**Kick-off: battery-operated boxing bear**

Our toy-shop customers want a counter piece that draws a crowd: a standing bear in shorts and gloves, which boxes a punching ball on its own. Shops leave it running all day. Families then buy one, and children handle it as they would any soft bear. We plan 50,000 a year.

**What it must do**
- Box without pause, 57 rounds a minute, with one blow from each fist in every round.
- Land every blow and shift the ball by at least 8 mm. The ball must right itself before the next blow.
- Run on 3 V from a standard size of cell, and draw no more than 1.8 W sustained.
- Run for 40 hours on one set of cells, which is a week on the counter.
- Have its cells changed by hand, without tools.

**Size and mass**
- The base takes up no more than 130 x 200 mm of the counter. The arms may reach past it.
- No more than 270 mm high overall.
- No more than 900 g with cells.

**Handling**
- Head, body and arms must feel soft.
- Children will pick it up by the body, the head or a fist, and will knock it over on a table.
- They will also hold an arm while it runs. A minute of that must do no harm.
- A hand leaning on the battery cover puts 20 N on it.
- It is used indoors, among dust and lint.

**Cost**
- The works cost is to be no more than 12 euros, without cells. That leaves little for assembly time, so please count fastenings and different tools as carefully as material.

Processes and suppliers are open. Come back with a layout, the drive worked out, and a plain verdict on each point above.

The designer's answer:

**Forty hours sets the cells, and the cells set the layout**

I start with the energy. I expect a small brushed motor to draw about 0.25 A at 3 V, so 40 hours take 10 Ah. Two C cells hold about 8 Ah and fall short. Two alkaline D cells hold 15 Ah, which is 60 hours.

D cells are 34.2 mm thick, and side by side they span 68.5 mm. The bear's torso is at most 58 mm wide inside its shell, so they cannot go there. Under a flat deck they would raise it from 7.5 mm to over 38 mm, and a 240 mm bear would pass the 270 mm limit. So they lie in front of him, sunk into a tray under a window in the deck, with a cover shaped like a log, 72 x 68 x 38 mm. The log is also the ball's stand. It hinges on one side and is held on the other by a turning latch, so no tool is needed. The 270 g of cells sit low, where they steady the toy.

**A light ball on a soft spring**

The ball stands on a coil spring of 0.9 mm wire, 5 mm across, with 33 turns. Its bending stiffness is E·d⁴/(32·n·D·2.3) = 206,000 x 0.656/(32 x 33 x 4.1 x 2.3), or about 14 mN·m per radian, and more where solder stiffens the ends. The ball's weight works against it. The ball is about 13 g, 66 mm above the middle of the spring, and the cup 3 g at half that height, which takes back 9 mN·m per radian. Only about 5 are left to right the ball. That is why the ball is hollow polystyrene (HIPS) with a 1 mm wall: a 1.5 mm wall would add over 5 g and use up most of what remains. The sideways period comes to roughly 0.7 s, so the ball is back upright in about 0.2 s, but it then swings on and is near the far side when the next blow comes: the shortest gap between blows is about 0.4 s.

**One motor, three swings**

A motor in each shoulder would need a second gearbox, and nothing would keep the blows in turn. The cost aim rules that out. One crankshaft across the chest carries two opposed cranks. The right crank, of 5.5 mm throw, works a 9.8 mm lever on the right arm, which hooks through 2·asin(5.5/9.8) = 68°. The left crank, of 5 mm, lifts a 10.5 mm lever for a jab of about 58°. Through a second link it also pushes on a pin fixed to the hips, 18.7 mm from the waist axis, so the whole torso swings 32°. That carries the right fist, 100 mm from the axis, through another 56 mm, for one extra link.

The ball's spring resists with less than 0.1 N. Most of the load is plush dragging and the arms' own inertia. I allow 15 mN·m at the right shoulder, 15 at the waist and 10 at the left shoulder. At the crank that is 15 x 5.5/9.8 + 15 x 5/18.7 + 10 x 5/10.5 = 17 mN·m, even if all three peaks coincide.

The motor is a 130 size, at 0.6 mN·m and 6,000 rpm under load. Four stages of 10 to 32 teeth give 105 to 1, which makes 57 rpm. At 60 % efficiency the crank gets 0.6 x 105 x 0.6 = 38 mN·m, twice the need. A worm would save stages, but it wastes torque in sliding and needs a thrust bearing. Equal spur stages let three of the four wheels be one stamping.

**When a child holds the arm**

The last wheel is not fixed to the crankshaft. A spring presses it on a flange with 100 N, and it slips at 2 x 0.15 x 100 x 2.5 = 75 mN·m. At mid-stroke the held fist feels 75/5.5 x 9.8/79 = 1.7 N. Near dead centre the link force climbs, but within 5° of it the crank has only 0.02 mm of stroke left, and the 2 mm spring-steel core of the arm takes that up. Friction varies, so I expect slip anywhere from 45 to 100 mN·m. The low end still clears the load.

At 75 mN·m the last wheel's teeth carry 75/8 = 9.4 N. On 0.6 mm of steel that is about 90 MPa. An acetal wheel would have to be about four times as thick, and the train has to fit a 20 mm gap and a narrow space beside it. So the wheels are blanked from S355 strip, and the other three are staked on brass pinions or a hub.

A resettable fuse guards against a full stall: the motor would then draw about 0.75 A, and the fuse trips at 0.6 A. It holds only 0.3 A, so the margin over the running current is thin, and a long hold on an arm, at about 0.4 A, may trip it too. The final fuse must hold both currents and still trip in a stall; its rating is to be worked out.

**Skeleton, skin and clothes**

The drive is carried by two 0.8 mm S355 plates, 20.1 mm apart. The motor's boss sits in one, and a folded claw holds its end cap at a window in the other. Shafts run in clinched brass eyelets. The plates turn on a 4 mm post on the hip plate, which stands on two channel legs 10 mm wide. The neck and waist brackets and the legs have tenons that are peened over, and folded tabs hold the torso's shells, the shoes and the bottom, so the structure needs no screws. At 50,000 a year blanking dies pay, and they pierce all the bearing holes of a plate in one stroke, which keeps the gear centres true.

The head leans 25° for character, which puts it off its neck. For a fall I allow 20 N sideways at its centre, 48.5 mm above the neck's bend. On an 11 x 1 mm strip alone that is 970/1.83 = 530 MPa, too much for S355. A riveted brace turns the neck into a triangle.

Softness comes from plush 3.5 to 4 mm thick, over thin pressed-steel shells on torso and head and over wadding on the limbs. The shells are 0.3 mm DC01, which keeps mass down. The right sleeve has two folds at the back, so that the punch draws out slack cloth and does not pull against the seam. The gloves are hollow PVC, symmetrical, so that one blow mould serves both hands. The face is moulded in soft PVC, 1.2 mm thick, because polystyrene would be hard to the touch. The plasticiser in PVC attacks polystyrene, so the eyes and nose are nylon.

**Wiring and assembly**

Plus runs through the fuse and a slide switch to the motor, and a third lead returns to minus. Two leads climb the left leg in PVC sleeving, with slack at the waist and a clip on the frame, so that the swing does not work the motor's tags. An insulating card closes the base.

The inner gears are pressed on at the bench, and the plates close over finished shafts. Outer gears, cranks, links and arm cores follow, then the mechanism drops on its waist post under a clip. The bear is run undressed, then padded, sewn and gloved, and the ball is cemented in last. The price is service: the switch and the wiring in the base can be reached by unfolding the bottom's tabs, but the gears only by taking off sewn and glued plush.

**Check against the brief**

- Base: met, 111 x 180 mm against 130 x 200, or 115 mm wide with the latch turned out.
- Height: met, 240 mm over the ear against 270.
- Mass: met by estimate, 500 g plus 270 g of cells, or 770 g against 900; to be weighed.
- 57 rounds a minute: missed by calculation. At 17 mN·m the motor, which makes 7,500 rpm unloaded, runs at about 6,800 and gives 65. It needs a slower winding, chosen on the measured load, and a fuse to suit its stall current; to be tested, as the speed varies with load and cells. No winding will hold 57 while the cells run down, so either the buyer allows a spread, which I have to ask, or a speed regulator must be added.
- Blows: I estimate that the right glove goes 18 mm into the ball's place and the left 10 mm, against 8; to be tested, the left first.
- Ball righting: missed by calculation, as the ball is still swinging when the next blow comes. Two thirds of the spring's stiffness goes into holding up the ball's weight, and the open coil hardly damps the swing, so a damper must be worked out and tested.
- 3 V and 1.8 W: met by calculation. Running takes 0.75 W, and a slipping clutch about 0.4 A, or 1.2 W. A full stall exceeds the limit until the fuse trips.
- 40 hours: 60 by calculation; current and wear, over 137,000 rounds, to be tested.
- Cells without tools: met with the right fist drawn back. If he stops with it forward, it blocks the ball as the log opens, and must be pushed back against the clutch. At full stretch the crank is at dead centre and will not give, so the ball must be bent forward past the glove; to be tested.
- Held arm: to be tested, at both ends of the friction range and near the end of a stroke, where the link bends crank and shaft hardest.
- Lifting: by a fist, 7.6 N x 79 mm puts 600/0.785 = 760 MPa in the right arm's wire, which spring steel takes; its bracket, and the left wire, which has a flat ground under its lever, are to be tested. Body and head are to be tested, as are falls. The ball is no handle: lifted by it, the toy hangs on a soldered spring. Children will do it all the same, and the 90 N pull of EN 71-1 would stretch the spring for good, at 8 x 90 x 4.1/(π x 0.9³) = 1,290 MPa in shear. A slack cord inside it must take the pull, and cord, solder, cement, tabs, hinge and latch must be made to hold, to be worked out and tested; until then this pull is missed. The model below has neither the cord and its fastenings, nor the ball's damper, nor the slower winding and its fuse, and all of them hold up its release.
- 20 N on the cover: to be tested.
- Softness: not shown. Plush covers head, body and arms, but on head and body it lies over steel; a handling trial must judge it, and the face, which is soft PVC with a hollow behind it. The grip of eyes and nose in the soft face must be tested. The gloves are hollow PVC, and one that stops against the polystyrene ball may attack it in time; to be tested.
- Dust and lint: the plush covers the drive, but there are no seals; to be tested.
- Cost: not costed. There are 37 bought fastenings: 27 eyelets, 7 clips and 3 rivets. The different tools must still be counted, and material and assembly time priced against the 12 euros, before release. One motor, repeated wheels and links, one glove mould and a frame without screws serve it.

design.py (build123d, millimetres) builds the pieces and their assembly, and ends with product, the parts list, where each made piece names the folder of its shop programs. Its other words: bodies: what moves as one, the first standing still; joins: how the copies of a body hold; joints: a tree, each at 0 in the pose drawn; holds_by: the pair that keeps a setting, or hand, or load; flexible: thin and springy; stops: copies that meet at the end of a range; loops: pins that close a linkage; couples: gears, screws, belts and cables; followers: pushed along until they touch; springs: their two ends; cables: drawn only; order: each copy with the way it comes from, and how far; show: about six seconds of the product at work; along: threaded on before the wire is fixed; pushed: stays until it is moved on; slings: cloth or cord fast to two bodies; bends: pressed aside as the other moves; yearly: how many are made in a year; spec: the ratings, loads, sizes and flows of such a product; drives: what moves each axis; tools: tool points with their payload; tolerances: datums, sizes and fits that matter, by piece. Part 1 of 3:

FILE: design.py
"""A battery toy of tinplate and plush. Left and right are the bear's own; he looks toward -y."""

import functools
import math
from collections import namedtuple

from build123d import *


# Sheet, tabs and shafts
TIN = 0.3
PLATE = 0.8  # frame sheet
TAB_W, TAB_L = 3, 3  # width, and length once folded
TAB_PLAY = 0.3  # a slot is so much larger than its tab
PEEN_W, PEEN_SPREAD, PEEN_H = 4.2, 0.9, 0.5  # the head on a tenon of the skeleton: its width, how much thicker than the sheet, its height
SHAFT = 2  # journals of the arbors, and arm cores
SHAFT_HOLE = 2.1
PRESS_BORE, SLIP_BORE, LEAD_IN = 1.98, 2.03, 0.3  # reamed to be pressed on a 2 mm shaft, or to slide over it
EYELET_D, EYELET_HOLE, EYELET_HEAD, EYELET_LIP = 3, 3.05, 4.5, 0.3
FLOAT = 0.15  # end float at each side of a shaft
Clip = namedtuple("Clip", "groove d t width")  # DIN 6799: the groove's diameter, the clip's diameter and thickness, the groove's width
POST_CLIP, PIN_CLIP, GEAR_CLIP = Clip(3.2, 7, 0.6, 0.65), Clip(1.9, 4.5, 0.5, 0.55), Clip(1.5, 4, 0.4, 0.5)

# Base
BASE_W, BASE_L, DECK = 111, 180, 7.5
BASE_RIM, BASE_CORNER, BASE_EDGE, BASE_FLARE, BASE_DRAFT = 2, 13, 1.5, 1.2, 4
BASE_T = 0.4
FOOT_PLATE_W, FOOT_PLATE_Y, FOOT_PLATE_LEG = 28, (-20, 18), 10  # stiffens the deck under each leg
SOLE = BASE_T + PLATE
LATCH_PLATE_W, LATCH_PLATE_L, LATCH_PLATE_T = 6.6, 26, 1.5  # spreads the latch's pull along the deck's edge
BOTTOM_Z, BOTTOM_T, BOTTOM_GAP, BOTTOM_HOLE = 1, 0.8, 0.5, (4, 3)  # fibre sheet over the wiring

# Log, which is the battery lid
LOG_Y, LOG_W, LOG_L, LOG_H = -49.5, 72, 68, 38
LOG_SHOULDER, LOG_EDGE, LOG_ROOT, LOG_FLANGE, LOG_CATCH, LOG_DRAFT = 17, 4, 0.9, 2, 3, 0.7  # the catch is the flange on the latch's side
LOG_Z = DECK + 0.05
HINGE_X, HINGE_WIRE, KNUCKLE_L, KNUCKLE_BORE, KNUCKLE_WRAP = -39.5, 1.2, 56.6, 1.4, 290
HINGE_Z = LOG_Z + TIN + KNUCKLE_BORE / 2
HINGE_SPAN, HINGE_BEND, HINGE_CLINCH, HINGE_INSET = 59, 1.2, 4, 0.4  # the slots reach inward, over the clinch, so that the staple cannot shift
SIGN_W, SIGN_H, SIGN_Z = 59, 18, 18
LATCH_AT, LATCH_BOSS, LATCH_TIP, LATCH_REACH, LATCH_H = (48, -56), 10, 6, 11.6, 5
LATCH_STEP, LATCH_SEAT = 0.6, 3.5  # the latch stands so high on its wave washer
WAVE_D, WAVE_T, WAVE_BITE = 9.5, 0.2, 0.1  # free height 1.05 and 50 N a mm, so 22 N as fitted: about 3 N at its tip turn the latch

# Ball and spring
BALL_D, BALL_Z, BALL_WALL, BALL_LIP = 59, 146.5, 1, 2
FOOT_D, FOOT_H, CUP_D, CUP_H, CUP_Z = 19.5, 5.5, 29, 10, 110.5
FOOT_PROFILE = [(FOOT_D / 2, -5), (FOOT_D / 2, 2.4, 1.2), (6, 3.6, 2), (4, FOOT_H, 1.2), (0, FOOT_H)]
CUP_PROFILE = [(CUP_D / 2 + 0.5, -2.5), (13, 6.3, 7), (4, CUP_H, 3), (0, CUP_H)]
SPRING_D, SPRING_WIRE, SPRING_TURNS = 5, 0.9, 33
STUD_D, STUD_L, STUD_COLLAR, STUD_COLLAR_H = 3, 6, 6, 0.8  # the spring is soldered over the shank
STUD_SPIGOT, STUD_HOLE, STUD_HEAD, STUD_HEAD_H = 3.1, 3.2, 5, 0.4  # riveted in foot and cup
SPRING_Z = LOG_Z + LOG_H + FOOT_H + STUD_COLLAR_H
SPRING_L = CUP_Z - STUD_COLLAR_H - SPRING_Z
BALL_RING, CEMENT = 2.7, 0.05  # a ring under the ball goes so deep into the cup

# Cells, their tray and contacts
CELL_D, CELL_L, CELL_X = 34.2, 61.5, 17.15  # IEC R20
CELLS_AT = (-0.5, LOG_Y)  # a little toward the hinge, so that the log swings clear of them
WINDOW_W, WINDOW_L = 59, 66.4
TRAY_W, TRAY_L, TRAY_Z, TRAY_TAB_X, TRAY_TAB_Y = 62, 66, 2.4, 24, 22
FIBRE = 1
LINER_Z = TRAY_Z + TIN
CELL_Z = LINER_Z + FIBRE + CELL_D / 2
CONTACT_T, CONTACT_R, CONTACT_LEAN, CONTACT_LIP, CONTACT_W = 0.4, 0.8, 5, 28, 8
CONTACT_GRIP = 0.14  # the crests stand so much closer than the cell's ends
CONTACT_FREE = 6  # degrees further in when free: about 4 N on the shortest R20, of 59.5, and 7 N on the longest
CONTACT_LEG, CONTACT_EYE, CONTACT_FOOT = 8.3, 6, 5.4  # a terminal's eyelets: to each side of the cell, and in from the bend; its feet
LINER_EYELET_Y, WING_L, WING_ANGLE, WING_R, WING_SLIT = 22, 28, 45, 2, 3
END_LINER_W, END_LINER_Z, END_LINER_T, END_LINER_CORNER = 51, (1.3, 30), 0.5, 5  # fibre on the log's end walls, behind the contacts
PAD_W, PAD_L, PAD_T, PAD_HOLE = 36, 50, 8, 22
FUSE_W, FUSE_L, FUSE_T, FUSE_PITCH, FUSE_WIRE, FUSE_LEG, FUSE_Z = 7.4, 9, 3, 5.1, 0.5, 4.5, 5.2

# Switch
SWITCH_AT, SWITCH_TRAVEL = (-40, 6.5), 4
KNOB_W, KNOB_L, KNOB_H, KNOB_WALL, KNOB_RIDGE = 11, 30, 6.5, 1.2, 1.5
STEM_W, STEM_L, STEM_PEG = 3, 4, 2
BOARD_Y, BOARD_GAP, BOARD_EYELET_Y = SWITCH_AT[1] - SWITCH_TRAVEL / 2, 1.5, 8.8
BOARD_Z = DECK - BASE_T - BOARD_GAP - FIBRE
BOARD_W, BOARD_ENDS = 24.4, (-18.2, 13.4)
BLADE_X, BLADE_W, BLADE_T, BLADE_EYE_Y, BLADE_TAG = 7, 7.4, 0.3, (-7.5, -13.6), -19.5
BLADE_EYES = [(s * BLADE_X, y) for s in (1, -1) for y in BLADE_EYE_Y]
WIPER_T, WIPER_W, WIPER_TONGUE, WIPER_BAR, WIPER_BEND = 0.4, 4, 7, (9.2, 13.5), 0.8
WIPER_ARM, WIPER_RAMP, WIPER_LIP, WIPER_RISE, WIPER_SLOPE, WIPER_FREE = 5.5, 1.7, 1.8, 5, 30, 2.5
DETENT_W, DETENT_L, DETENT_SINK, DETENT_BITE = 4.4, 3.5, 0.2, 0.1  # windows for the fingers' crests, which sink in and bear on one edge

# Stance
WAIST = (5, 39)
ANKLES = {"left": (36, 20), "right": (-23, 48)}
SHOE_H = 14.5
STRUT_W, STRUT_D, STRUT_TAB_Y, LEAD_HOLE = 10, 8, -2, 3.4
SLEEVING_BORE, SLEEVING_D, SLEEVING_PROUD = 2.5, 3.1, 1
LEAD_Y = STRUT_D / 2 - PLATE - SLEEVING_D / 2 - 0.03  # the sleeving lies against the strut's web
HIP_Z, HIP_T, UPRIGHT_X, UPRIGHT_Y, UPRIGHT_W, UPRIGHT_ROOT = 68.5, 1.2, 23.4, 1.5, 9, 13
POST_D, POST_COLLAR, POST_COLLAR_H, POST_SPIGOT, POST_HOLE = 4, 9, 2.5, 3, 4.15
THRUST = 0.8  # ISO 7089 M4
CLIP_PLAY = 0.5
WAIST_RANGE, WAIST_SPARE = (-13.2, 18.8), 2  # the crank's swing
FINGER_W, FINGER_Y, FINGER_HORN = 6, -15, 19

# Frame
FRAME_IN = 10.05
FRAME_OUT = FRAME_IN + PLATE
FRAME_BOTTOM, FRAME_TOP = 71, 149
SHELL_TABS = (84, 102, 126)
WAIST_Z = HIP_Z + HIP_T + POST_COLLAR_H + THRUST
WAIST_H, WAIST_BACK, WAIST_TABS = 10, 9, (-11, 2.5)
FRAME_WINDOWS = [(8.5, 114.5, 11, 11), (9, 92, 9, 10), (-10, 131, 10, 8)]  # y, z, width, height
NECK_T, NECK_Z, NECK_X, NECK_KNEE, NECK_Y, NECK_TABS = 1, 144, 7, 147.5, (-12, -1), (-5.5, 4.5)
BRACE_W, BRACE_FOOT, BRACE_KNEE, BRACE_LEAN, BRACE_LAP = 7, 141, 149.2, 15, 6.5  # a brace makes a triangle of the neck
BRACKET_H, BRACKET_RIVET = 11, 4.5
LEAD_D, LEAD_CLIP_AT, LEAD_CLIP = 1, (-4.5, 75.5), 7  # the clip takes the flexing of the waist off the motor's tags

# Gear train, four stages of 10 : 32
MODULE, PINION_TEETH, WHEEL_TEETH, SHIFT, BACKLASH = 0.5, 10, 32, 0.3, 0.06
CENTRES = MODULE * (PINION_TEETH + WHEEL_TEETH) / 2
WHEEL_T, PINION_L, HUB_D, HUB_L = 0.6, 4, 5.5, 2
Stake = namedtuple("Stake", "hexagon grip d h")  # a bush's spigot, what it passes through, and the head that is spun over it
WHEEL_STAKE = Stake(3.4, WHEEL_T, 4.4, 0.3)
CLUSTER_L = PINION_L + WHEEL_T + WHEEL_STAKE.h
PINION_D, MOTOR_PINION_D = MODULE * (PINION_TEETH + 2 + 2 * SHIFT), 6.1  # the motor's pinion is topped, to pass through the hole for the motor's boss
COLLAR_D, COLLAR_L, COLLAR_CHAMFER = 5, 3, 0.3
ARBOR_D, ARBOR_SEAT = 3, 2.06  # the body, and the knurled seat beside its shoulder
GEAR_POST_D, GEAR_POST_COLLAR, GEAR_POST_COLLAR_H, GEAR_POST_HEAD, GEAR_FLOAT = 1.97, 4, 0.8, 3, 0.1
CRANK = (-13, 118)  # y, z
TRAIN_ANGLES = (-45, -45, -110, -172)  # from each shaft to the next, crankshaft to motor
MOTOR_D, MOTOR_FLATS, MOTOR_CAN, MOTOR_CAP, MOTOR_BOSS, MOTOR_TAG = 20.1, 15.1, 20, 5, 6.15, 6.6  # size 130
MOTOR_PLAY, MOTOR_CLAW_Z = 0.2, -4  # in its window; the claw, from its axis
CRANKSHAFT_D, CRANKSHAFT_HOLE, CRANK_EYELET_D = 3, 3.1, 4
SQUARE, SQUARE_CORNERS, SQUARE_HEAD, SQUARE_HEAD_H = 2.1, 2.85, 3.4, 0.3  # the cranks are riveted on squares, which time them
CLUTCH_FACE, CLUTCH_FLANGE, CLUTCH_FLANGE_L = 6.2, 7, 1.4
CLUTCH_WIRE, CLUTCH_D, CLUTCH_TURNS, CLUTCH_FREE, CLUTCH_L = 1.2, 6, 5.5, 14.4, 11.5  # 35 N a mm, 100 N as fitted
CLUTCH_BORE, CLUTCH_FLAT, CLUTCH_FLAT_L = 3.03, 0.3, 2  # the spring's collar slides over the shaft, and is crimped into two flats of this depth and length
WASHER_BORE, WASHER_D, WASHER_T = 3.2, 6, 0.5  # DIN 433 for M3

# Cranks, links and levers
RIGHT_THROW, LEFT_THROW, CRANK_POSE = 5.5, 5, 110
RIGHT_LEVER, LEFT_LEVER, WAIST_LEVER, LEVER_EYE, LEVER_BOSS, LINK_T = 9.8, 10.5, 18.7, 3, 3.5, 1.2
LEVER_HUB_L, LEVER_STAKE = 7, Stake(4, LINK_T, 5, 0.5)
RELIEF_REACH, RELIEF_H, RELIEF_CORNER = 4.5, 7, 2  # a notch in the back shell clears the right lever's boss, to so far behind its pivot
LEFT_LINK_L, CROSS_LINK_L, LINK_HOLE = 25, 17, 2.6
SLOT_W, SLOT_L, SLOT_WEB = 3.15, 5.3, 1.8  # a cross link tilts on the pin in its slot, and the pin slides along it as the lever swings
CROSS_BEND, CROSS_STRIP, CROSS_SLIT = (4.6, 11.4), 3.4, 1.4  # from where to where it is folded along its middle; the strips and slits beside the fold
PIN_D, PIN_COLLAR, PIN_COLLAR_H, PIN_HEAD, PIN_HEAD_H = 2.5, 4.5, 1.85, 3.5, 0.4
PIN_ROOM, LONG_PIN_ROOM = LINK_T + 2 * FLOAT, 2 * LINK_T + WASHER_T + 4 * FLOAT  # between collar and clip
HUB_X, INNER_X = FRAME_OUT + EYELET_LIP + FLOAT, FRAME_IN - EYELET_LIP - FLOAT
CRANK_BACK = HUB_X + WASHER_T
CRANK_FACE = CRANK_BACK + LINK_T
LINK_X = CRANK_FACE + PIN_COLLAR_H + PIN_ROOM / 2
WAIST_LINK_X = LINK_X + LONG_PIN_ROOM - PIN_ROOM

# Arms
ARM_Z = 138
RIGHT_PIVOT, RIGHT_ELBOW, RIGHT_FOREARM, RIGHT_WAY, RIGHT_DROOP = (-24.5, 4), (-58, 9, 135), 16, 224, 1
LEFT_PIVOT, LEFT_ELBOW, LEFT_FOREARM, LEFT_WAY, LEFT_DROOP = (2, ARM_Z), (43.5, 1, 103), 25, 266, 21
LEFT_SHOULDER = (38, 2, ARM_Z)
RIGHT_ROLL, LEFT_ROLL = -12, 14
CORE_BEND, CORE_FLAT, CORE_FLAT_L = 4, 0.3, 5  # least radius of the spring wire
ARMHOLE_X, ARMHOLE_R = (-35, 32.3), 14.5
LEFT_SLEEVE_X = ARMHOLE_X[1] + 0.3  # the left arm turns against its armhole, like a jointed bear's
SLEEVE_T, SLEEVE_R, WRIST_R, WRIST_L = 4, 14, 8.05, 17
GATHERS, GATHER_FROM, GATHER_CREST, GATHER_CREASE, GATHER_SLOPE = 2, 12, 6.5, 1.2, 62  # folds behind the right arm: how many, where they start along it, their radii and steepness
SLEEVE_BEND = 18
GLOVE_WALL, CUFF_R, GLOVE_SEAM = 1.2, 9.3, 0.3

# Head: its own x runs to the bear's left, y to the crown, z out of the face
HEAD_AT, HEAD_LEAN, HEAD_NOD = (-13.5, -15, 196), 25, 10
HOOD_T, HOOD_FRONT, HOOD_NECK = 4, 25, -43.5
FACE_WALL, FACE_LAP, HEAD_TAB_Y = 1.2, 3, 5.5
EYE_X, EYE_Y, EYE_D, EYE_SEAT, EYE_RIM, EYE_SIDE, EYE_DOME = 13, 0, 12, 24, 14.4, 3.6, 3
NOSE_Y, NOSE_W, NOSE_H, NOSE_PEG = -11, 9.5, 8, 3
EAR_T = 2.5

# Clothes
PLUSH_T, CHEST_Y, COVER_BOTTOM, COVER_TOP, SHELL_BOTTOM, SHELL_TOP = 3.5, -22.5, 100, 157, 76, 150.5
SHORTS_T, SHORTS_TOP, SHORTS_HEM = 1, 107, 52
SHORTS_Y, SHORTS_TURN, SHORTS_FLY = -4.5, -17, 10  # the plane of the side seams, and where the front seam lies along it
STITCH_D, STITCH_IN = 0.6, 3  # top-stitching, so far from waist and hems
LEGGING_T, LEGGING_TOP, LEGGING_SEAM = 4, 60, 1.5
BRAID_D, BRAID_AT = 2.5, (54, 62, 70, 78, 86, 94, 101)  # a stripe down each side of the shorts, and the heights where it is tacked
CREASE = 1  # radius of the plush in a hollow

# Sculpted bodies, as sections: at z, from x0 to x1 and y0 to y1; n: 2 is an ellipse, 3 is full; mid: y of the widest line; taper: narrower toward y1
Row = namedtuple("Row", "z x0 x1 y0 y1 n mid taper")


def row(z, x0, x1, y0, y1, n=2, mid=None, taper=0):
    return Row(z, x0, x1, y0, y1, n, (y0 + y1) / 2 if mid is None else mid, taper)


def disc(z, r, x=0, y=0):
    return row(z, x - r, x + r, y - r, y + r)


def dome(r, depth, tip=0.1):
    """Rows that close the section r over depth, down to a flat of tip times its size."""
    x, y = (r.x0 + r.x1) / 2, (r.y0 + r.y1) / 2
    turns = [math.acos(tip) * k / 10 for k in range(1, 11)]
    rows = [Row(r.z + depth * math.sin(a) / math.sin(turns[-1]), x + (r.x0 - x) * (f := math.cos(a)), x + (r.x1 - x) * f, y + (r.y0 - y) * f, y + (r.y1 - y) * f, 2 + (r.n - 2) * f, y + (r.mid - y) * f, r.taper * f) for a in turns]
    return rows if depth > 0 else rows[::-1]


TORSO = [row(z, *sizes, 2.8, 0) for z, *sizes in [
    (70, -29.5, 29.5, -27, 21.5), (82, -30.5, 30.5, -28, 22.5), (104, -30.5, 30.5, -28, 22.5), (118, -33, 31.8, -30, 23.5), (130, -33.5, 32, -30, 23.5),
    (142, -32.5, 31.5, -25.5, 22), (150, -28, 28, -21.5, 18), (156, -20.5, 22.5, -20, 13), (162, -15, 18, -19, 10)]]
SKULL_SEAM = row(-FACE_LAP, -33, 33, -35, 34, 2.8, -14, 0.1)
SKULL_BACK = 31
VISAGE = [SKULL_SEAM._replace(z=FACE_LAP), row(12, -32.5, 32.5, -34.4, 33.4, 2.8, -14, 0.1), row(20, -29.5, 29.5, -31.5, 29.5, 3.3, -14, 0.09),
          row(HOOD_FRONT, -26, 26, -28.5, 25, 3.7, -14, 0.08), row(28.5, -19, 19, -24, 15, 2.8, -13, 0.06), row(30.5, -10, 10, -19, 2, 2.2, NOSE_Y), disc(31.2, 2.5, 0, NOSE_Y)]
SKULL = [*dome(SKULL_SEAM, FACE_LAP - SKULL_BACK, 0.35), SKULL_SEAM, *VISAGE]
HOOD_PAD = [*dome(SKULL_SEAM, FACE_LAP - SKULL_BACK - 1.8), SKULL_SEAM, *VISAGE]
# Swellings of the face: x, y, half width, half height, rise, fullness
FEATURES = [(0, NOSE_Y - 0.5, 11, 8, 8.5, 1.9), (0, -3, 4.5, 8, 1.2, 1), (0, -23, 7, 3.5, 4, 1.3), (0, -19.5, 8, 1.6, -1.8, 1.2),
            *[f for s in (-1, 1) for f in ((s * 18, -15, 7.5, 8, 4, 1), (s * EYE_X, EYE_Y, 7, 7, -1, 1.5), (s * 12, 12, 9, 6, 1, 1))]]
NECK = [row(144, -16, 15, -15, 7, 2.3), row(157, -17, 17, -16, 8.5, 2.3), row(163, -18.5, 20.5, -18, 11, 2.2), row(172, -22, 23, -22, 13), row(186, -28, 14, -25, 8)]
EAR_PATH = [(11, 37, 0), (33, 30.5, 0, 22), (39, 2, 0)]
EAR_PAD = [row(0, -1, 1, -8, 8), row(10, -1, 1, -10, 10), row(26, -2.5, 2.5, -14, 14), EAR_END := row(42, -2.5, 2.5, -13.5, 13.5), *dome(EAR_END, 12.5, 0.15)]
EAR_ROOT, EAR_FORWARD, EAR_TURN = 17, 4, 8
FIST = [disc(-4, CUFF_R), disc(10, CUFF_R), row(16, -11.5, 11.5, -13.5, 10), row(26, -15, 15, -21, 9, 2.1), KNUCKLES := row(37, -16.5, 16.5, -24, 7, 2.2), *dome(KNUCKLES, 16)]
THUMB = [*dome(THUMB_ROOT := row(23, -10.5, 10.5, -5, 12.5), -13, 0.25), THUMB_ROOT, THUMB_END := row(31, -11, 11, -2.5, 14.5), *dome(THUMB_END, 10, 0.2)]
SHOE = [row(z, *sizes, 2.4, -4, -0.04) for z, *sizes in [
    (-5, -10.5, 10.5, -29, 14), (1, -10.5, 10.5, -29, 14), (4.5, -10.4, 10.4, -27.5, 14), (8, -10.1, 10.1, -21.5, 13.8), (11.5, -9.7, 9.7, -14.5, 13.5), (13.5, -9, 9, -11, 12.7), (14.3, -8, 8, -9.3, 11.5), (SHOE_H, -6.8, 6.8, -7.5, 10)]]
LEGGING = [disc(18, 8.5, 1.5), disc(22, 12.8, 2), disc(28, 14.5, 2.5), disc(42, 14, 1), disc(52, 12.2), disc(68, 11.5)]
SEAT = [*dome(SEAT_LOW := row(80, -31, 32, -29.5, 23.7, 2.7, -1), -17, 0.2), SEAT_LOW, row(92, -31.6, 32, -29.3, 23.7, 2.8, 0), row(104, -31.6, 31.6, -29.1, 23.6, 2.8, 0), row(114, -32.2, 32.2, -30.3, 24.2, 2.8, 0)]
SHORTS_LEGS = [[row(47, 15, 45.5, -34, -3), row(56, 9, 45.5, -34.5, 1), row(66, -3, 44, -34, 12, 2.2), row(80, -12, 38, -31.5, 20, 2.4), row(98, -16, 28.5, -26, 20, 2.4)],
               [row(47, -41.5, -12, -7, 23.5), row(56, -41.5, -6, -13, 24.5), row(66, -39.5, 3, -23, 25, 2.2), row(80, -34, 11, -28, 24.5, 2.4), row(98, -28.5, 15, -25, 19.5, 2.4)]]

LOW = (Align.CENTER, Align.CENTER, Align.MIN)
HIGH = (Align.CENTER, Align.CENTER, Align.MAX)
AHEAD = (Align.MIN, Align.CENTER, Align.CENTER)


# Drawing aids


def polar(centre, radius, angle):
    return centre[0] + radius * math.cos(math.radians(angle)), centre[1] + radius * math.sin(math.radians(angle))


def bearing(a, b):
    return math.degrees(math.atan2(b[1] - a[1], b[0] - a[0]))


def meet(a, ra, b, rb, side):
    """Where the circles about a and b cross, left (1) or right (-1) of the line from a to b."""
    d = math.dist(a, b)
    return polar(a, ra, bearing(a, b) + side * math.degrees(math.acos((ra**2 + d**2 - rb**2) / (2 * ra * d))))


def filleted(corners, closed=False):
    """Lines and arcs through corners (x, y, z), each rounded by its fourth number if it has one."""
    points, edges, spans = [Vector(*c[:3]) for c in corners], [], []
    for k, p in enumerate(points):
        radius = corners[k][3] if len(corners[k]) > 3 else 0
        if not radius:
            spans.append((p, None, p))
            continue
        u, v = (points[k - 1] - p).normalized(), (points[(k + 1) % len(points)] - p).normalized()
        half = math.acos(u.dot(v)) / 2
        spans.append((p + u * (radius / math.tan(half)), p + (u + v).normalized() * (radius / math.sin(half) - radius), p + v * (radius / math.tan(half))))
    for k, (start, middle, end) in enumerate(spans):
        if middle is not None:
            edges.append(Edge.make_three_point_arc(start, middle, end))
        if (closed or k + 1 < len(spans)) and ((ahead := spans[(k + 1) % len(spans)][0]) - end).length > 1e-6:
            edges.append(Edge.make_line(end, ahead))
    return edges


def outline(corners):
    """The face inside corners (x, y) or (x, y, radius)."""
    face = Face(Wire(filleted([(c[0], c[1], 0, *c[2:]) for c in corners], closed=True)))
    return face if face.normal_at().Z > 0 else -face


def room(x=(-200, 200), y=(-200, 200), z=(-200, 300)):
    return Solid.make_box(x[1] - x[0], y[1] - y[0], z[1] - z[0], Plane((x[0], y[0], z[0])))


def rod(radius, start, end):
    way = Vector(end) - Vector(start)
    return Solid.make_cylinder(radius, way.length, Plane(start, z_dir=way))


def eased(rows, count):
    """So many rows at even steps, on curves that pass through the given ones and never overshoot them."""
    steps = [math.hypot(b.z - a.z, max(abs(v - u) for u, v in zip(a[1:5], b[1:5]))) for a, b in zip(rows, rows[1:])]
    rates = [[(v - u) / h for u, v in zip(a, b)] for a, b, h in zip(rows, rows[1:], steps)]
    slopes = [rates[0], *([2 * p * q / (p + q) if p * q > 0 else 0 for p, q in zip(a, b)] for a, b in zip(rates, rates[1:])), rates[-1]]
    out = []
    for i in range(count):
        s, k = i * sum(steps) / (count - 1), 0
        while k < len(steps) - 1 and s > steps[k]:
            s, k = s - steps[k], k + 1
        t, h = s / steps[k], steps[k]
        out.append(Row(*((1 + 2 * t) * (1 - t) ** 2 * a + t * (1 - t) ** 2 * h * p + t * t * (3 - 2 * t) * b + t * t * (t - 1) * h * q for a, b, p, q in zip(rows[k], rows[k + 1], slopes[k], slopes[k + 1]))))
    return out


def section(r, around):
    points = []
    for k in range(around):
        c, s = polar((0, 0), 1, 360 * (k + 0.4) / around + 45)
        full = (abs(c) ** r.n + abs(s) ** r.n) ** (1 / r.n)
        y = r.mid + s / full * (r.y1 - r.mid if s > 0 else r.mid - r.y0)
        points.append(Vector((r.x0 + r.x1) / 2 + c / full * (r.x1 - r.x0) / 2 * (1 - r.taper * max(s / full, 0)), y, r.z))
    return points


def sculpted(rows, inset=0, path=None, up=(0, 0, 1), swellings=(), count=26, around=24):
    """A smooth solid lofted through rows, along z or along a path, with its side set in by inset (out, if that is negative); a closed end moves with the side."""
    rings, frames = [], []
    for r in eased(rows, count):
        frame = Plane.XY.offset(r.z)
        if path:
            on = min(max(r.z / path.length, 0), 1)
            way = path.tangent_at(on)
            frame = Plane(path.position_at(on) + way * (r.z - on * path.length), Vector(up).cross(way), way)
        rise = lambda p: sum(h * math.exp(-((((p.X - x) / a) ** 2 + ((p.Y - y) / b) ** 2) ** n)) for x, y, a, b, h, n in swellings) * min(max((r.z - HOOD_FRONT) / 3 + 0.7, 0), 1)
        rings.append([frame.origin + frame.x_dir * p.X + frame.y_dir * p.Y + frame.z_dir * rise(p) for p in section(r, around)])
        frames.append(frame)
    wires = []
    for i, ring in enumerate(rings):
        before, after = rings[max(i - 1, 0)], rings[min(i + 1, count - 1)]
        points = [p - (ring[(j + 1) % around] - ring[j - 1]).cross(after[j] - before[j]).normalized() * inset for j, p in enumerate(ring)]
        if i in (0, count - 1):
            way = frames[i].z_dir
            level = sum(p.dot(way) for p in points) / around
            points = [p + way * (level - p.dot(way)) for p in points]
        wires.append(Wire([Edge.make_spline(points, periodic=True, parameters=list(range(around + 1)))]))
    return Solid.make_loft(wires)


def blended(body, limbs, radius):
    """A body with limbs grown on, and the creases between them rounded."""
    whole = body.fuse(*limbs).solid()
    curved = [face.edges() for face in whole.faces() if face.geom_type != GeomType.PLANE]
    return whole.fillet(radius, [edge for edge in whole.edges() if sum(any(edge.is_same(e) for e in edges) for edges in curved) == 2])


def spun(profile, inset=0):
    """The solid under a profile of (radius, z, corner radius) that runs from its rim up to the axis, set in by inset."""
    ways = [(Vector(*b[:2]) - Vector(*a[:2])).normalized() for a, b in zip(profile, profile[1:])]
    corners = []
    for c, u, v in zip(profile, [ways[0], *ways], [*ways, ways[-1]]):
        p = Vector(*c[:2]) + Vector(-u.Y - v.Y, u.X + v.X) * (inset / (1 + u.dot(v)))
        corners.append((p.X, p.Y, c[2] - math.copysign(inset, u.cross(v).Z) if len(c) > 2 else 0))
    return lathed([(0, corners[0][1]), *corners])


def lathed(corners):
    return Solid.revolve(Plane.XZ * outline(corners), 360, Axis.Z)


def wire(edges, d):
    with BuildPart() as bent:
        with BuildSketch(Plane(edges[0] @ 0, z_dir=edges[0] % 0)):
            Circle(d / 2)
        sweep(path=Wire(edges))
    return bent.part


# Sheet work. A bend starts at "at" in the flat and runs toward "way"; a late one is a tab that is folded after fitting. A peen is where a tenon comes through.
Bend = namedtuple("Bend", "at way width angle radius late", defaults=[False])
Peen = namedtuple("Peen", "at way")
Sheet = namedtuple("Sheet", "blank t bends peens", defaults=[(), ()])


def allowance(angle, radius, t, late=False):
    return math.radians(abs(angle)) * (radius + t * (0.5 if late else 0.38 if radius <= t else 0.43))


def tongue(at, way, length, corner):
    """Its corners, on an outline that runs anticlockwise."""
    right, left = polar(at, TAB_W / 2, way - 90), polar(at, TAB_W / 2, way + 90)
    return [right, (*polar(right, length, way), corner), (*polar(left, length, way), corner), left]


def tab(at, way, through, t, angle=90):
    """A tab, to pass through a sheet and fold onto it: its corners and its bend."""
    straight = through + 0.03 - t
    return tongue(at, way, straight + allowance(90, t, t, True) + TAB_L - t, 1), Bend(polar(at, straight, way), way, TAB_W, angle, t, True)


def tenon(at, way, through, t):
    """A tenon, to pass through a plate and be peened over it: its corners and its peen."""
    return tongue(at, way, through + PEEN_W * (t + PEEN_SPREAD) * PEEN_H / (TAB_W * t), 0.4), Peen(polar(at, through, way), way)


def slot(t):
    """The slot for a tab of thickness t that lies along x."""
    return outline([(sx * (TAB_W + TAB_PLAY) / 2, sy * (t + TAB_PLAY) / 2, 0.15) for sx, sy in ((-1, -1), (1, -1), (1, 1), (-1, 1))])


def fold(part, bend, t):
    frame = Location((*bend.at, 0), (0, 0, bend.way))
    flat, length = part.moved(frame.inverse()), allowance(bend.angle, bend.radius, t, bend.late)
    zone = room((0, length), (-bend.width / 2 - 0.01, bend.width / 2 + 0.01), (-0.01, t + 0.01))
    strips = [s.bounding_box() for s in flat.intersect(zone).solids()]
    axis = Axis((0, 0, t + bend.radius), (0, -1, 0)) if bend.angle > 0 else Axis((0, 0, -bend.radius), (0, 1, 0))
    pieces = [Solid.revolve(Face(Wire.make_polygon([(0, b.min.Y, 0), (0, b.max.Y, 0), (0, b.max.Y, t), (0, b.min.Y, t)])), abs(bend.angle), axis) for b in strips]
    for s in flat.cut(zone).solids():
        pieces.append(s.translate((-length, 0, 0)).rotate(axis, abs(bend.angle)) if s.is_inside((length + 0.02, strips[0].center().Y, t / 2)) else s)
    return pieces[0].fuse(*pieces[1:]).clean().solid().moved(frame)


def stamping(sheet, fitted=True):
    """The piece that a blank folds into, outermost bend first; its tabs and tenons stay straight until it is fitted."""
    with BuildPart() as piece:
        extrude(sheet.blank, sheet.t, dir=(0, 0, 1))
        if fitted and sheet.peens:
            with Locations(*[Location((*peen.at, sheet.t / 2), (0, 0, peen.way)) for peen in sheet.peens]):
                Box(TAB_L, TAB_W + 0.2, 2 * sheet.t, align=AHEAD, mode=Mode.SUBTRACT)
                Box(PEEN_H, PEEN_W, sheet.t + PEEN_SPREAD, align=AHEAD)
        for bend in sheet.bends:
            if fitted or not bend.late:
                add(fold(piece.part.solid(), bend, sheet.t), mode=Mode.REPLACE)
    return piece.part


def tabbed_rim(places, fitted, through=TIN):
    """What the trimming die leaves of a cup: all above z = 0, and tabs at places (distance, direction, shift along the rim)."""
    low = -through - 0.03 - (TIN if fitted else TAB_L)
    return room(z=(0, 50)).fuse(*(room((distance - 2, distance + 2), (along - TAB_W / 2, along + TAB_W / 2), (low, 1)).rotate(Axis.Z, way) for distance, way, along in places))


def folded_tabs(places, through=TIN):
    top = -through - 0.03
    return [room((distance - TAB_L, distance - TIN / 2), (along - TAB_W / 2, along + TAB_W / 2), (top - TIN, top)).rotate(Axis.Z, way) for distance, way, along in places]



SHAFTS = [CRANK]
for angle in TRAIN_ANGLES:
    SHAFTS.append(polar(SHAFTS[-1], CENTRES, angle))
_, THIRD, SECOND, FIRST, MOTOR = SHAFTS
BEARINGS = [SECOND, THIRD, LEFT_PIVOT]

RIGHT_PIN, LEFT_PIN = polar(CRANK, RIGHT_THROW, CRANK_POSE), polar(CRANK, LEFT_THROW, CRANK_POSE + 180)
LEFT_EYE = meet(LEFT_PIVOT, LEFT_LEVER, LEFT_PIN, LEFT_LINK_L, -1)
LEVER_Z = CRANK[1] - LONG_PIN_ROOM / 2 - PIN_COLLAR_H  # top of the right lever, and of the hip plate's lug
BRACKET_Z = LEVER_Z + LEVER_HUB_L + FLOAT + EYELET_LIP


def upright_pin(crank_pin, pivot, radius):
    """x and y of the pin that a cross link holds, on its circle about the pivot."""
    y = crank_pin[0] + math.sqrt(CROSS_LINK_L**2 - (crank_pin[1] - CRANK[1]) ** 2)
    return pivot[0] + math.sqrt(radius**2 - (y - pivot[1]) ** 2), y


RIGHT_EYE, WAIST_EYE = upright_pin(RIGHT_PIN, RIGHT_PIVOT, RIGHT_LEVER), upright_pin(LEFT_PIN, (0, 0), WAIST_LEVER)


def forearm(way, droop):
    return Vector(*polar((0, 0), math.cos(math.radians(droop)), way), -math.sin(math.radians(droop)))


RIGHT_AIM, LEFT_AIM = forearm(RIGHT_WAY, RIGHT_DROOP), forearm(LEFT_WAY, LEFT_DROOP)
RIGHT_WRIST, LEFT_WRIST = Vector(RIGHT_ELBOW) + RIGHT_AIM * RIGHT_FOREARM, Vector(LEFT_ELBOW) + LEFT_AIM * LEFT_FOREARM
HEAD = Pos(*HEAD_AT) * Rot(0, -HEAD_LEAN, 0) * Rot(90 + HEAD_NOD, 0, 0)
HOOD = HEAD * Rot(0, 0, -HEAD_LEAN)
NECK_BEND = NECK_T * 1.5  # mid-sheet radius of the neck bracket's knee
NECK_START = Vector(NECK_X + NECK_T / 2 - NECK_BEND * (1 - math.cos(math.radians(HEAD_LEAN))), 0, NECK_KNEE + NECK_BEND * math.sin(math.radians(HEAD_LEAN)))
NECK_OFFSET = (HEAD.inverse() * Pos(NECK_START)).position.X  # the bracket's plane, from the middle of the head
NECK_WAY, NECK_SIDE = Vector(0, 0, 1).rotate(Axis.Y, -HEAD_LEAN), Vector(1, 0, 0).rotate(Axis.Y, -HEAD_LEAN)


def brace_run():
    """The neck brace's length between its bends; how far up the bracket it is riveted; and where it enters the head, from the head's middle."""
    way, side = Vector(0, 0, 1).rotate(Axis.Y, BRACE_LEAN), Vector(1, 0, 0).rotate(Axis.Y, BRACE_LEAN)
    knee = Vector(NECK_T - FRAME_OUT, NECK_TABS[0], BRACE_KNEE)  # the centre of the lower bend
    length = (-2.5 * NECK_T - (knee - side * 3 * NECK_T - NECK_START).dot(NECK_SIDE)) / way.dot(NECK_SIDE)
    low, high = [(HEAD.inverse() * Pos(knee - side * NECK_BEND + way * s)).position for s in (0, length)]
    return length, (knee - side * 3 * NECK_T + way * length - NECK_START).dot(NECK_WAY) + BRACE_LAP / 2, low.X + (high.X - low.X) * (SKULL_SEAM.y0 + TIN - low.Y) / (high.Y - low.Y)


BRACE_L, BRACE_RIVET, BRACE_OFFSET = brace_run()
SHORTS = Pos(0, SHORTS_Y) * Rot(0, 0, SHORTS_TURN)


# Base, log and ball


def base_form(inset):
    with BuildPart() as form:
        with BuildSketch():
            RectangleRounded(BASE_W - 2 * (BASE_RIM + inset), BASE_L - 2 * (BASE_RIM + inset), BASE_CORNER - inset)
        extrude(amount=DECK - inset, taper=BASE_DRAFT)
        fillet(form.edges().group_by(Axis.Z)[-1], BASE_EDGE - inset)
        with Locations((0, 0, BASE_T - inset)):
            Box(BASE_W + 20, BASE_L + 20, 5, align=HIGH)
        fillet(form.faces().filter_by(Plane.XY).sort_by(Axis.Z)[1].inner_wires()[0].edges(), BASE_FLARE + inset)
    return form.part


SHOE_TABS = [(10.5, 0, -4), (10.5, 180, 4), (14, 90, 0)]
FOOT_TABS = [(FOOT_D / 2, way, 0) for way in (0, 90, 180, 270)]


def tab_slots(places):
    return [Rot(0, 0, way) * Pos(distance - TIN / 2 - 0.05, along) * Rot(0, 0, 90) * slot(TIN + 0.3) for distance, way, along in places]


def strut_piercings():
    with BuildSketch() as holes:
        with Locations(*[Location((s * (STRUT_W - PLATE) / 2, STRUT_TAB_Y), 90) for s in (-1, 1)]):
            add(slot(HIP_T - TAB_PLAY))
        with Locations((0, LEAD_Y)):
            Circle(LEAD_HOLE / 2)
    return holes.sketch


def base_piercings():
    strut, shoe = strut_piercings(), tab_slots(SHOE_TABS)
    with BuildSketch() as holes:
        with Locations(CELLS_AT):
            RectangleRounded(WINDOW_W, WINDOW_L, 1)
            with Locations(*[Location((sx * (TRAY_W + TIN) / 2, sy * TRAY_TAB_Y), 90) for sx in (-1, 1) for sy in (-1, 1)]):
                add(slot(TIN))
        with Locations(*[(HINGE_X, LOG_Y + s * (HINGE_SPAN / 2 - HINGE_INSET)) for s in (-1, 1)]):
            SlotOverall(HINGE_WIRE + 1, HINGE_WIRE + 0.15, rotation=90)
        with Locations(LATCH_AT, *[(SWITCH_AT[0], BOARD_Y + s * BOARD_EYELET_Y) for s in (-1, 1)]):
            Circle(EYELET_HOLE / 2)
        with Locations((SWITCH_AT[0], BOARD_Y)):
            RectangleRounded(STEM_W + 0.3, STEM_L + SWITCH_TRAVEL + 0.1, 0.15)
        with Locations(*ANKLES.values()):
            add(strut)
            add(shoe)
    return holes.sketch


def base_trim():
    with BuildPart() as trim:
        with BuildSketch():
            RectangleRounded(BASE_W, BASE_L, BASE_CORNER + BASE_RIM)
        extrude(amount=DECK + 1)
    return trim.part


def make_base():
    trim, outer, inner, holes = base_trim(), base_form(0), base_form(BASE_T), base_piercings()
    with BuildPart() as base:
        add(trim)
        add(outer, mode=Mode.INTERSECT)
        add(inner, mode=Mode.SUBTRACT)
        extrude(holes, DECK + 1, dir=(0, 0, 1), mode=Mode.SUBTRACT)
    return base.part


def foot_plate_sheet():
    """Lies under the deck, on the tabs of strut and shoe; its leg carries the bottom sheet."""
    half, leg, (front, back) = FOOT_PLATE_W / 2, FOOT_PLATE_LEG / 2, FOOT_PLATE_Y
    shoulder = back + allowance(90, PLATE, PLATE) + DECK - SOLE - PLATE - BOTTOM_Z - BOTTOM_T
    points, late = tab((0, shoulder), 90, BOTTOM_T, PLATE, -90)
    strut, shoe = strut_piercings(), tab_slots(SHOE_TABS)
    with BuildSketch() as blank:
        add(outline([(-half, front, 3), (half, front, 3), (half, back - 1, 3), (leg, back - 1, 0.5), (leg, shoulder, 0.5), *points, (-leg, shoulder, 0.5), (-leg, back - 1, 0.5), (-half, back - 1, 3)]))
        add(strut, mode=Mode.SUBTRACT)
        add(shoe, mode=Mode.SUBTRACT)
    return Sheet(blank.sketch, PLATE, [late, Bend((0, back), 90, FOOT_PLATE_LEG, -90, PLATE)])


def make_foot_plate():
    return stamping(foot_plate_sheet())


def latch_plate_sheet():
    with BuildSketch() as blank:
        RectangleRounded(LATCH_PLATE_W, LATCH_PLATE_L, 2)
        Circle(EYELET_HOLE / 2, mode=Mode.SUBTRACT)
    return Sheet(blank.sketch, LATCH_PLATE_T)


def make_latch_plate():
    return stamping(latch_plate_sheet())


def bottom_sheet():
    """Lies inside the rim, on two tabs of the battery tray and one of each foot plate."""
    inset, (wide, deep) = BASE_RIM + BASE_T + BOTTOM_GAP, BOTTOM_HOLE
    with BuildSketch() as blank:
        RectangleRounded(BASE_W - 2 * inset, BASE_L - 2 * inset, BASE_CORNER + BASE_RIM - inset)
        with Locations(*[(x, y + FOOT_PLATE_Y[1] + PLATE - 2 * TAB_PLAY + deep / 2) for x, y in ANKLES.values()]):
            RectangleRounded(wide, deep, 0.4, mode=Mode.SUBTRACT)
        with Locations(*[(CELLS_AT[0] + s * TRAY_TAB_X, CELLS_AT[1] - TRAY_L / 2 - TIN - deep) for s in (-1, 1)]):
            RectangleRounded(wide, 2 * deep, 0.4, mode=Mode.SUBTRACT)
    return Sheet(blank.sketch, BOTTOM_T)


def make_bottom():
    return stamping(bottom_sheet())


def log_form(inset):
    with BuildPart() as form:
        with BuildSketch():
            Rectangle(LOG_W - 2 * inset, LOG_L - 2 * inset)
        extrude(amount=LOG_H - inset, taper=LOG_DRAFT)
        fillet(form.edges().group_by(Axis.Z)[-1].filter_by(Axis.Y), LOG_SHOULDER - inset)
        ends = form.faces().sort_by(Axis.Y)
        fillet([e for f in (ends[0], ends[-1]) for e in f.edges() if e.center().Z > 1], LOG_EDGE - inset)
        with Locations((0, 0, TIN - inset)):
            Box(LOG_W + 30, LOG_L + 30, 5, align=HIGH)
        fillet(form.faces().filter_by(Plane.XY).sort_by(Axis.Z)[1].inner_wires()[0].edges(), LOG_ROOT + inset)
    return form.part


def log_top_piercings():
    slots = tab_slots(FOOT_TABS)
    with BuildSketch() as holes:
        add(slots)
    return holes.sketch


def sign_slots():
    """In the log's front, as x and z."""
    with BuildSketch() as holes:
        with Locations(*[Location((s * (SIGN_W - TIN) / 2, SIGN_Z), 90) for s in (-1, 1)]):
            add(slot(TIN + 0.1))
    return holes.sketch


def log_trim(fitted):
    """The flange, wider under the latch, with the leaf that is curled round the hinge wire."""
    leaf = -HINGE_X + (0 if fitted else allowance(KNUCKLE_WRAP, KNUCKLE_BORE / 2, TIN, True))
    with BuildPart() as trim:
        with BuildSketch():
            with Locations(((LOG_CATCH - LOG_FLANGE) / 2, 0)):
                RectangleRounded(LOG_W + LOG_FLANGE + LOG_CATCH, LOG_L + 2 * LOG_FLANGE, LOG_EDGE + 1)
            Rectangle(leaf, KNUCKLE_L, align=(Align.MAX, Align.CENTER))
        extrude(amount=LOG_H + 1)
    return trim.part


def make_log(fitted=True):
    trim, outer, inner, top, front = log_trim(fitted), log_form(0), log_form(TIN), log_top_piercings(), sign_slots()
    with BuildPart() as log:
        add(trim)
        add(outer, mode=Mode.INTERSECT)
        add(inner, mode=Mode.SUBTRACT)
        extrude(top, LOG_H + 1, dir=(0, 0, 1), mode=Mode.SUBTRACT)
        extrude(Plane.XZ * front, LOG_L, dir=(0, -1, 0), mode=Mode.SUBTRACT)
        if fitted:
            add(Solid.revolve(Face(Wire.make_polygon([(HINGE_X, s * KNUCKLE_L / 2, z) for s, z in ((-1, 0), (1, 0), (1, TIN), (-1, TIN))])), KNUCKLE_WRAP, Axis((HINGE_X, 0, TIN + KNUCKLE_BORE / 2), (0, 1, 0))))
    return log.part


def sign_sheet():
    """Its face is the underside; two tabs are bent back to pass through the log."""
    half, corners, bends = SIGN_W / 2 - 2 * TIN, [], []
    for s, way in ((1, 0), (-1, 180)):
        points, late = tab((s * (half + allowance(90, TIN, TIN)), 0), way, 0.05, TIN)
        corners += [(s * SIGN_W / 2, -s * SIGN_H / 2, 1), (s * SIGN_W / 2, -s * (TAB_W / 2 + 0.6)), (s * (half - 0.4), -s * (TAB_W / 2 + 0.6), 0.2), (s * (half - 0.4), -s * TAB_W / 2, 0.2), *points[1:3],
                    (s * (half - 0.4), s * TAB_W / 2, 0.2), (s * (half - 0.4), s * (TAB_W / 2 + 0.6), 0.2), (s * SIGN_W / 2, s * (TAB_W / 2 + 0.6)), (s * SIGN_W / 2, s * SIGN_H / 2, 1)]
        bends += [late._replace(at=(s * (half + allowance(90, TIN, TIN) + 0.05), 0)), Bend((s * half, 0), way, TAB_W, 90, TIN)]
    return Sheet(outline(corners), TIN, bends)


def make_sign():
    return stamping(sign_sheet())


def hinge_wire_path(fitted=True):
    low, half = DECK - BASE_T - HINGE_WIRE / 2 - 0.03 - HINGE_Z, HINGE_SPAN / 2
    straight = low - HINGE_CLINCH + HINGE_WIRE * 0.6 * (2 - math.pi / 2)
    leg = lambda s: [(0, s * half, 0, HINGE_BEND), (0, s * half, low, HINGE_WIRE * 0.6), (0, s * (half - HINGE_CLINCH), low)] if fitted else [(0, s * half, 0, HINGE_BEND), (0, s * half, straight)]
    return filleted([*leg(-1)[::-1], *leg(1)])


def make_hinge_wire():
    return wire(hinge_wire_path(), HINGE_WIRE)


def make_latch():
    with BuildPart() as latch:
        with BuildSketch(Plane.XY.offset(LATCH_STEP)):
            tip, lean = (LATCH_TIP / 2 - LATCH_REACH, 0), math.degrees(math.asin((LATCH_BOSS - LATCH_TIP) / (2 * LATCH_REACH - LATCH_TIP)))
            Circle(LATCH_BOSS / 2)
            with Locations(tip):
                Circle(LATCH_TIP / 2)
            add(outline([polar((0, 0), LATCH_BOSS / 2, 90 + lean), polar(tip, LATCH_TIP / 2, 90 + lean), polar(tip, LATCH_TIP / 2, 270 - lean), polar((0, 0), LATCH_BOSS / 2, 270 - lean)]))
        extrude(amount=LATCH_H - LATCH_STEP, taper=1)
        fillet(latch.edges().group_by(Axis.Z)[-1], 0.6)
        Cylinder(EYELET_D / 2 + 0.05, LATCH_H, align=LOW, mode=Mode.SUBTRACT)
        with Locations((0, 0, LATCH_SEAT)):
            Cylinder(EYELET_HEAD / 2 + 0.3, LATCH_H, align=LOW, mode=Mode.SUBTRACT)
        fillet(latch.faces().filter_by(Plane.XY).sort_by(Axis.Z)[-2].outer_wire().edges(), 0.3)
    return latch.part


def make_wave_washer():
    """One wave, drawn a little into the latch."""
    half, rise = WAVE_D / 2, LATCH_STEP + WAVE_BITE - WAVE_T
    radius = (half**2 + rise**2) / (2 * rise)
    with BuildPart() as washer:
        with BuildSketch(Plane.XZ):
            with Locations((0, rise - radius)):
                Circle(radius + WAVE_T)
                Circle(radius, mode=Mode.SUBTRACT)
        extrude(amount=WAVE_D, both=True)
        Cylinder(half, LATCH_H, mode=Mode.INTERSECT)
        Cylinder(WASHER_BORE / 2, LATCH_H, mode=Mode.SUBTRACT)
    return washer.part


def make_spring_foot(fitted=True):
    with BuildPart() as foot:
        add(spun(FOOT_PROFILE))
        add(spun(FOOT_PROFILE, TIN), mode=Mode.SUBTRACT)
        add(tabbed_rim(FOOT_TABS, fitted), mode=Mode.INTERSECT)
        if fitted:
            add(folded_tabs(FOOT_TABS))
        Cylinder(STUD_HOLE / 2, 4 * FOOT_H, mode=Mode.SUBTRACT)
    return foot.part


def make_ball_cup():
    with BuildPart() as cup:
        add(spun(CUP_PROFILE))
        split(bisect_by=Plane.XY)
        add(spun(CUP_PROFILE, TIN), mode=Mode.SUBTRACT)
        Cylinder(STUD_HOLE / 2, 4 * CUP_H, mode=Mode.SUBTRACT)
    return cup.part


def make_spring():
    with BuildPart() as spring:
        Cylinder(SPRING_D / 2, SPRING_L, align=LOW)
        Cylinder(SPRING_D / 2 - SPRING_WIRE, SPRING_L, align=LOW, mode=Mode.SUBTRACT)
    return spring.part


def rivet_tail(d, grip, head, height, fitted):
    """The start of a profile: a spigot from its shoulder at z = 0 down through the grip, with its head or the metal for it."""
    if fitted:
        return [(0, -grip - height), (head / 2, -grip - height), (head / 2, -grip), (d / 2, -grip), (d / 2, 0)]
    return [(0, end := -grip - height * (head / d) ** 2), (d / 2, end), (d / 2, 0)]


def pointed(d, z, chamfer=LEAD_IN):
    """The end of a profile."""
    return [(d / 2, z - chamfer), (d / 2 - chamfer, z), (0, z)]


def grooved(d, clip, z):
    """A piece of profile: the groove for a clip, from z upward."""
    return [(d / 2, z), (clip.groove / 2, z), (clip.groove / 2, z + clip.width), (d / 2, z + clip.width)]


def stud_profile(fitted=True):
    collar = [(STUD_COLLAR / 2, 0), (STUD_COLLAR / 2, STUD_COLLAR_H), (STUD_D / 2, STUD_COLLAR_H)]
    return [*rivet_tail(STUD_SPIGOT, TIN, STUD_HEAD, STUD_HEAD_H, fitted), *collar, *pointed(STUD_D, STUD_COLLAR_H + STUD_L)]

def turned(profile):
    with BuildPart() as piece:
        with BuildSketch(Plane.XZ):
            add(outline(profile))
        revolve(axis=Axis.Z)
    return piece.part


def make_spring_stud():
    return turned(stud_profile())


def make_ball_top():
    with BuildPart() as half:
        Sphere(BALL_D / 2)
        Sphere(BALL_D / 2 - BALL_WALL, mode=Mode.SUBTRACT)
        split(bisect_by=Plane.XY)
        chamfer(half.edges().filter_by(GeomType.CIRCLE).group_by(Axis.Z)[0].sort_by(SortBy.LENGTH)[-1], 0.3)
    return half.part


def make_ball_bottom():
    """Lies dome up; its lip is cemented inside the top half, and its ring inside the cup."""
    inside, rim = BALL_D / 2 - BALL_WALL, BALL_Z - CUP_Z - CUP_H
    lip, cone = inside - 0.1, (CUP_PROFILE[0][0] - CUP_PROFILE[1][0]) / (CUP_PROFILE[1][1] - CUP_PROFILE[0][1])
    bore, mouth = lip - BALL_WALL, CUP_PROFILE[0][0] + cone * CUP_PROFILE[0][1] - (TIN + CEMENT) * math.hypot(1, cone)
    root, crown = math.sqrt(inside**2 - (bore - 0.15) ** 2), mouth - cone * BALL_RING
    with BuildPart() as half:
        with BuildSketch(Plane.XZ) as profile:
            with BuildLine():
                ThreePointArc((BALL_D / 2, 0), polar((0, 0), BALL_D / 2, 45), (0, BALL_D / 2))
                Line((0, BALL_D / 2), (0, inside))
                ThreePointArc((0, inside), polar((0, 0), inside, 45), (bore - 0.15, root))
                Polyline((bore - 0.15, root), (bore, -BALL_LIP), (lip - 0.05, -BALL_LIP), (lip, 0), (BALL_D / 2, 0))
            make_face()
            fillet(profile.vertices().sort_by_distance((lip, 0, 0))[0], 0.25)
            add(outline([(mouth + cone * 0.5, rim - 0.5), (crown, rim + BALL_RING), (crown - 0.7, rim + BALL_RING), (crown - 0.8, rim + 0.2)]))
            fillet([v for v in profile.vertices() if abs(v.Y - rim) < BALL_RING - 0.1 and abs(math.hypot(v.X, v.Y) - BALL_D / 2) < 0.01], 0.25)
        revolve(axis=Axis.Z)
    return half.part




def contact_rise():
    """A contact's upright: its straight length up to the crest, which meets the cell at its axis, and how far behind the crest its bend starts."""
    lean, outer = math.radians(CONTACT_LEAN), CONTACT_R + CONTACT_T
    length = (CELL_D / 2 - outer - (2 * CONTACT_R + CONTACT_T) * math.sin(lean)) / math.cos(lean)
    return length, length * math.sin(lean) + outer - (2 * CONTACT_R + CONTACT_T) * math.cos(lean)


CONTACT_RISE, CONTACT_BACK = contact_rise()
CONTACT_Y = CELL_L / 2 + CONTACT_BACK - CONTACT_GRIP
CONTACT_CREST = allowance(90 + CONTACT_LEAN, CONTACT_R, CONTACT_T) + CONTACT_RISE
CONTACT_EYELETS = [(sx * CELL_X + s * CONTACT_LEG, sy * (CONTACT_Y - CONTACT_EYE)) for sy in (1, -1) for sx in (-1, 1) for s in (-1, 1)]
LINER_EYELETS = [(0, s * LINER_EYELET_Y) for s in (-1, 1)]


def contact_sheet(*places):
    """A tongue at each place along x, from right to left, on two feet that straddle the cell; a band joins them."""
    inner, outer, back, band, half = CONTACT_LEG - CONTACT_FOOT / 2, CONTACT_LEG + CONTACT_FOOT / 2, -CONTACT_EYE - 7, 3.5, CONTACT_W / 2
    top = [c for x in places for c in ((x + outer, 6.5, 2), (x + half, 9.5, 2), (x + half, CONTACT_CREST + 4, 2), (x - half, CONTACT_CREST + 4, 2), (x - half, 9.5, 2), (x - outer, 6.5, 2))]
    feet = [c for x in places[::-1] for c in ((x - outer, band, 1), (x - outer, back, 2), (x - inner, back, 2), (x - inner, band, 1), (x + inner, band, 1), (x + inner, back, 2), (x + outer, back, 2), (x + outer, band, 1))]
    with BuildSketch() as blank:
        add(outline([*feet[1:-1], *top]))
        with Locations(*[(x + s * CONTACT_LEG, -CONTACT_EYE) for x in places for s in (-1, 1)]):
            Circle(EYELET_HOLE / 2, mode=Mode.SUBTRACT)
    lips = [Bend((x, CONTACT_CREST), 90, CONTACT_W, -CONTACT_LIP, CONTACT_R) for x in places]
    return Sheet(blank.sketch, CONTACT_T, [*lips, Bend((0, 0), 90, 2 * (places[0] + outer), 90 + CONTACT_LEAN, CONTACT_R)])


def terminal_sheet():
    return contact_sheet(0)


def make_cell_terminal():
    return stamping(terminal_sheet())


def bridge_sheet():
    return contact_sheet(CELL_X, -CELL_X)


def make_cell_bridge():
    return stamping(bridge_sheet())


def liner_sheet():
    """A wing on each side cradles the cell, and keeps it off the cut edge of the deck."""
    half, root = TRAY_W / 2 - TIN, CELL_X + (CELL_D / 2 - WING_R) * math.tan(math.radians(WING_ANGLE / 2))
    with BuildSketch() as blank:
        RectangleRounded(2 * half, TRAY_L, 2)
        with GridLocations(2 * half, WING_L + WING_SLIT, 2, 2):
            RectangleRounded(2 * (half - root + 1), WING_SLIT, 1, mode=Mode.SUBTRACT)
        with Locations(*CONTACT_EYELETS, *LINER_EYELETS):
            Circle(EYELET_HOLE / 2, mode=Mode.SUBTRACT)
    return Sheet(blank.sketch, FIBRE, [Bend((s * root, 0), 90 - s * 90, WING_L, WING_ANGLE, WING_R) for s in (1, -1)])


def make_tray_liner():
    return stamping(liner_sheet())


def end_liner_sheet():
    """Glued on an end wall of the log: it is the contacts' backstop, and keeps them off the tin."""
    half, (low, high) = END_LINER_W / 2, END_LINER_Z
    return Sheet(outline([(-half, low, 1), (half, low, 1), (half, high, END_LINER_CORNER), (-half, high, END_LINER_CORNER)]), END_LINER_T)


def make_end_liner():
    return stamping(end_liner_sheet())


def tray_sheet():
    root = TRAY_W / 2 - TIN
    edge = root + allowance(90, TIN, TIN) + DECK - BASE_T - TRAY_Z - 2 * TIN
    corners, bends = [], []
    for s, way in ((1, 0), (-1, 180)):
        tabs = [tab((s * edge, s * k * TRAY_TAB_Y), way, BASE_T, TIN, -90) for k in (-1, 1)]
        corners += [(s * edge, -s * TRAY_L / 2, 1), *tabs[0][0], *tabs[1][0], (s * edge, s * TRAY_L / 2, 1)]
        bends += [tabs[0][1], tabs[1][1], Bend((s * root, 0), way, TRAY_L, 90, TIN)]
    for x in (-TRAY_TAB_X, TRAY_TAB_X):  # these two carry the bottom sheet
        knee = -TRAY_L / 2 - TIN
        points, late = tab((x, knee - allowance(90, TIN, TIN)), 270, TRAY_Z - TIN - BOTTOM_Z, TIN, -90)
        corners += [(x - TAB_W / 2, -TRAY_L / 2, 0.2), *points[1:3], (x + TAB_W / 2, -TRAY_L / 2, 0.2)]
        bends += [late, Bend((x, knee), 270, TAB_W, -90, TIN)]
    with BuildSketch() as blank:
        add(outline(corners))
        with Locations(*CONTACT_EYELETS):
            Circle(3.2, mode=Mode.SUBTRACT)  # the live eyelets stand clear of the tin
        with Locations(*LINER_EYELETS):
            Circle(EYELET_HOLE / 2, mode=Mode.SUBTRACT)
    return Sheet(blank.sketch, TIN, bends)


def make_battery_tray():
    return stamping(tray_sheet())


def make_cell():
    with BuildPart() as cell:
        Cylinder(CELL_D / 2, CELL_L - 1.5, align=LOW)
        fillet(cell.edges().filter_by(GeomType.CIRCLE), 1)
        Cylinder(4.5, CELL_L, align=LOW)
    return cell.part


def pad_sheet():
    """Glued in the log's roof; it presses the cells down between their contacts."""
    with BuildSketch() as blank:
        RectangleRounded(PAD_W, PAD_L, 3)
        Circle(PAD_HOLE / 2, mode=Mode.SUBTRACT)
    return Sheet(blank.sketch, PAD_T)


def make_cell_pad():
    return stamping(pad_sheet())


def make_fuse():
    """Its long leg is bent aside at the origin, to lie on the plus terminal; the short one takes the lead."""
    legs = [wire(filleted([(0, FUSE_LEG + 1, 0), (0, FUSE_WIRE / 2, 0, FUSE_WIRE), (CONTACT_FOOT - 1, FUSE_WIRE / 2, 0)]), FUSE_WIRE), rod(FUSE_WIRE / 2, (-FUSE_PITCH, FUSE_LEG / 2, 0), (-FUSE_PITCH, FUSE_LEG + 1, 0))]
    with BuildPart() as fuse:
        with Locations((-FUSE_PITCH / 2, FUSE_LEG + FUSE_L / 2)):
            Box(FUSE_W, FUSE_L, FUSE_T)
        fillet(fuse.edges(), 0.6)
        add(legs)
    return fuse.part
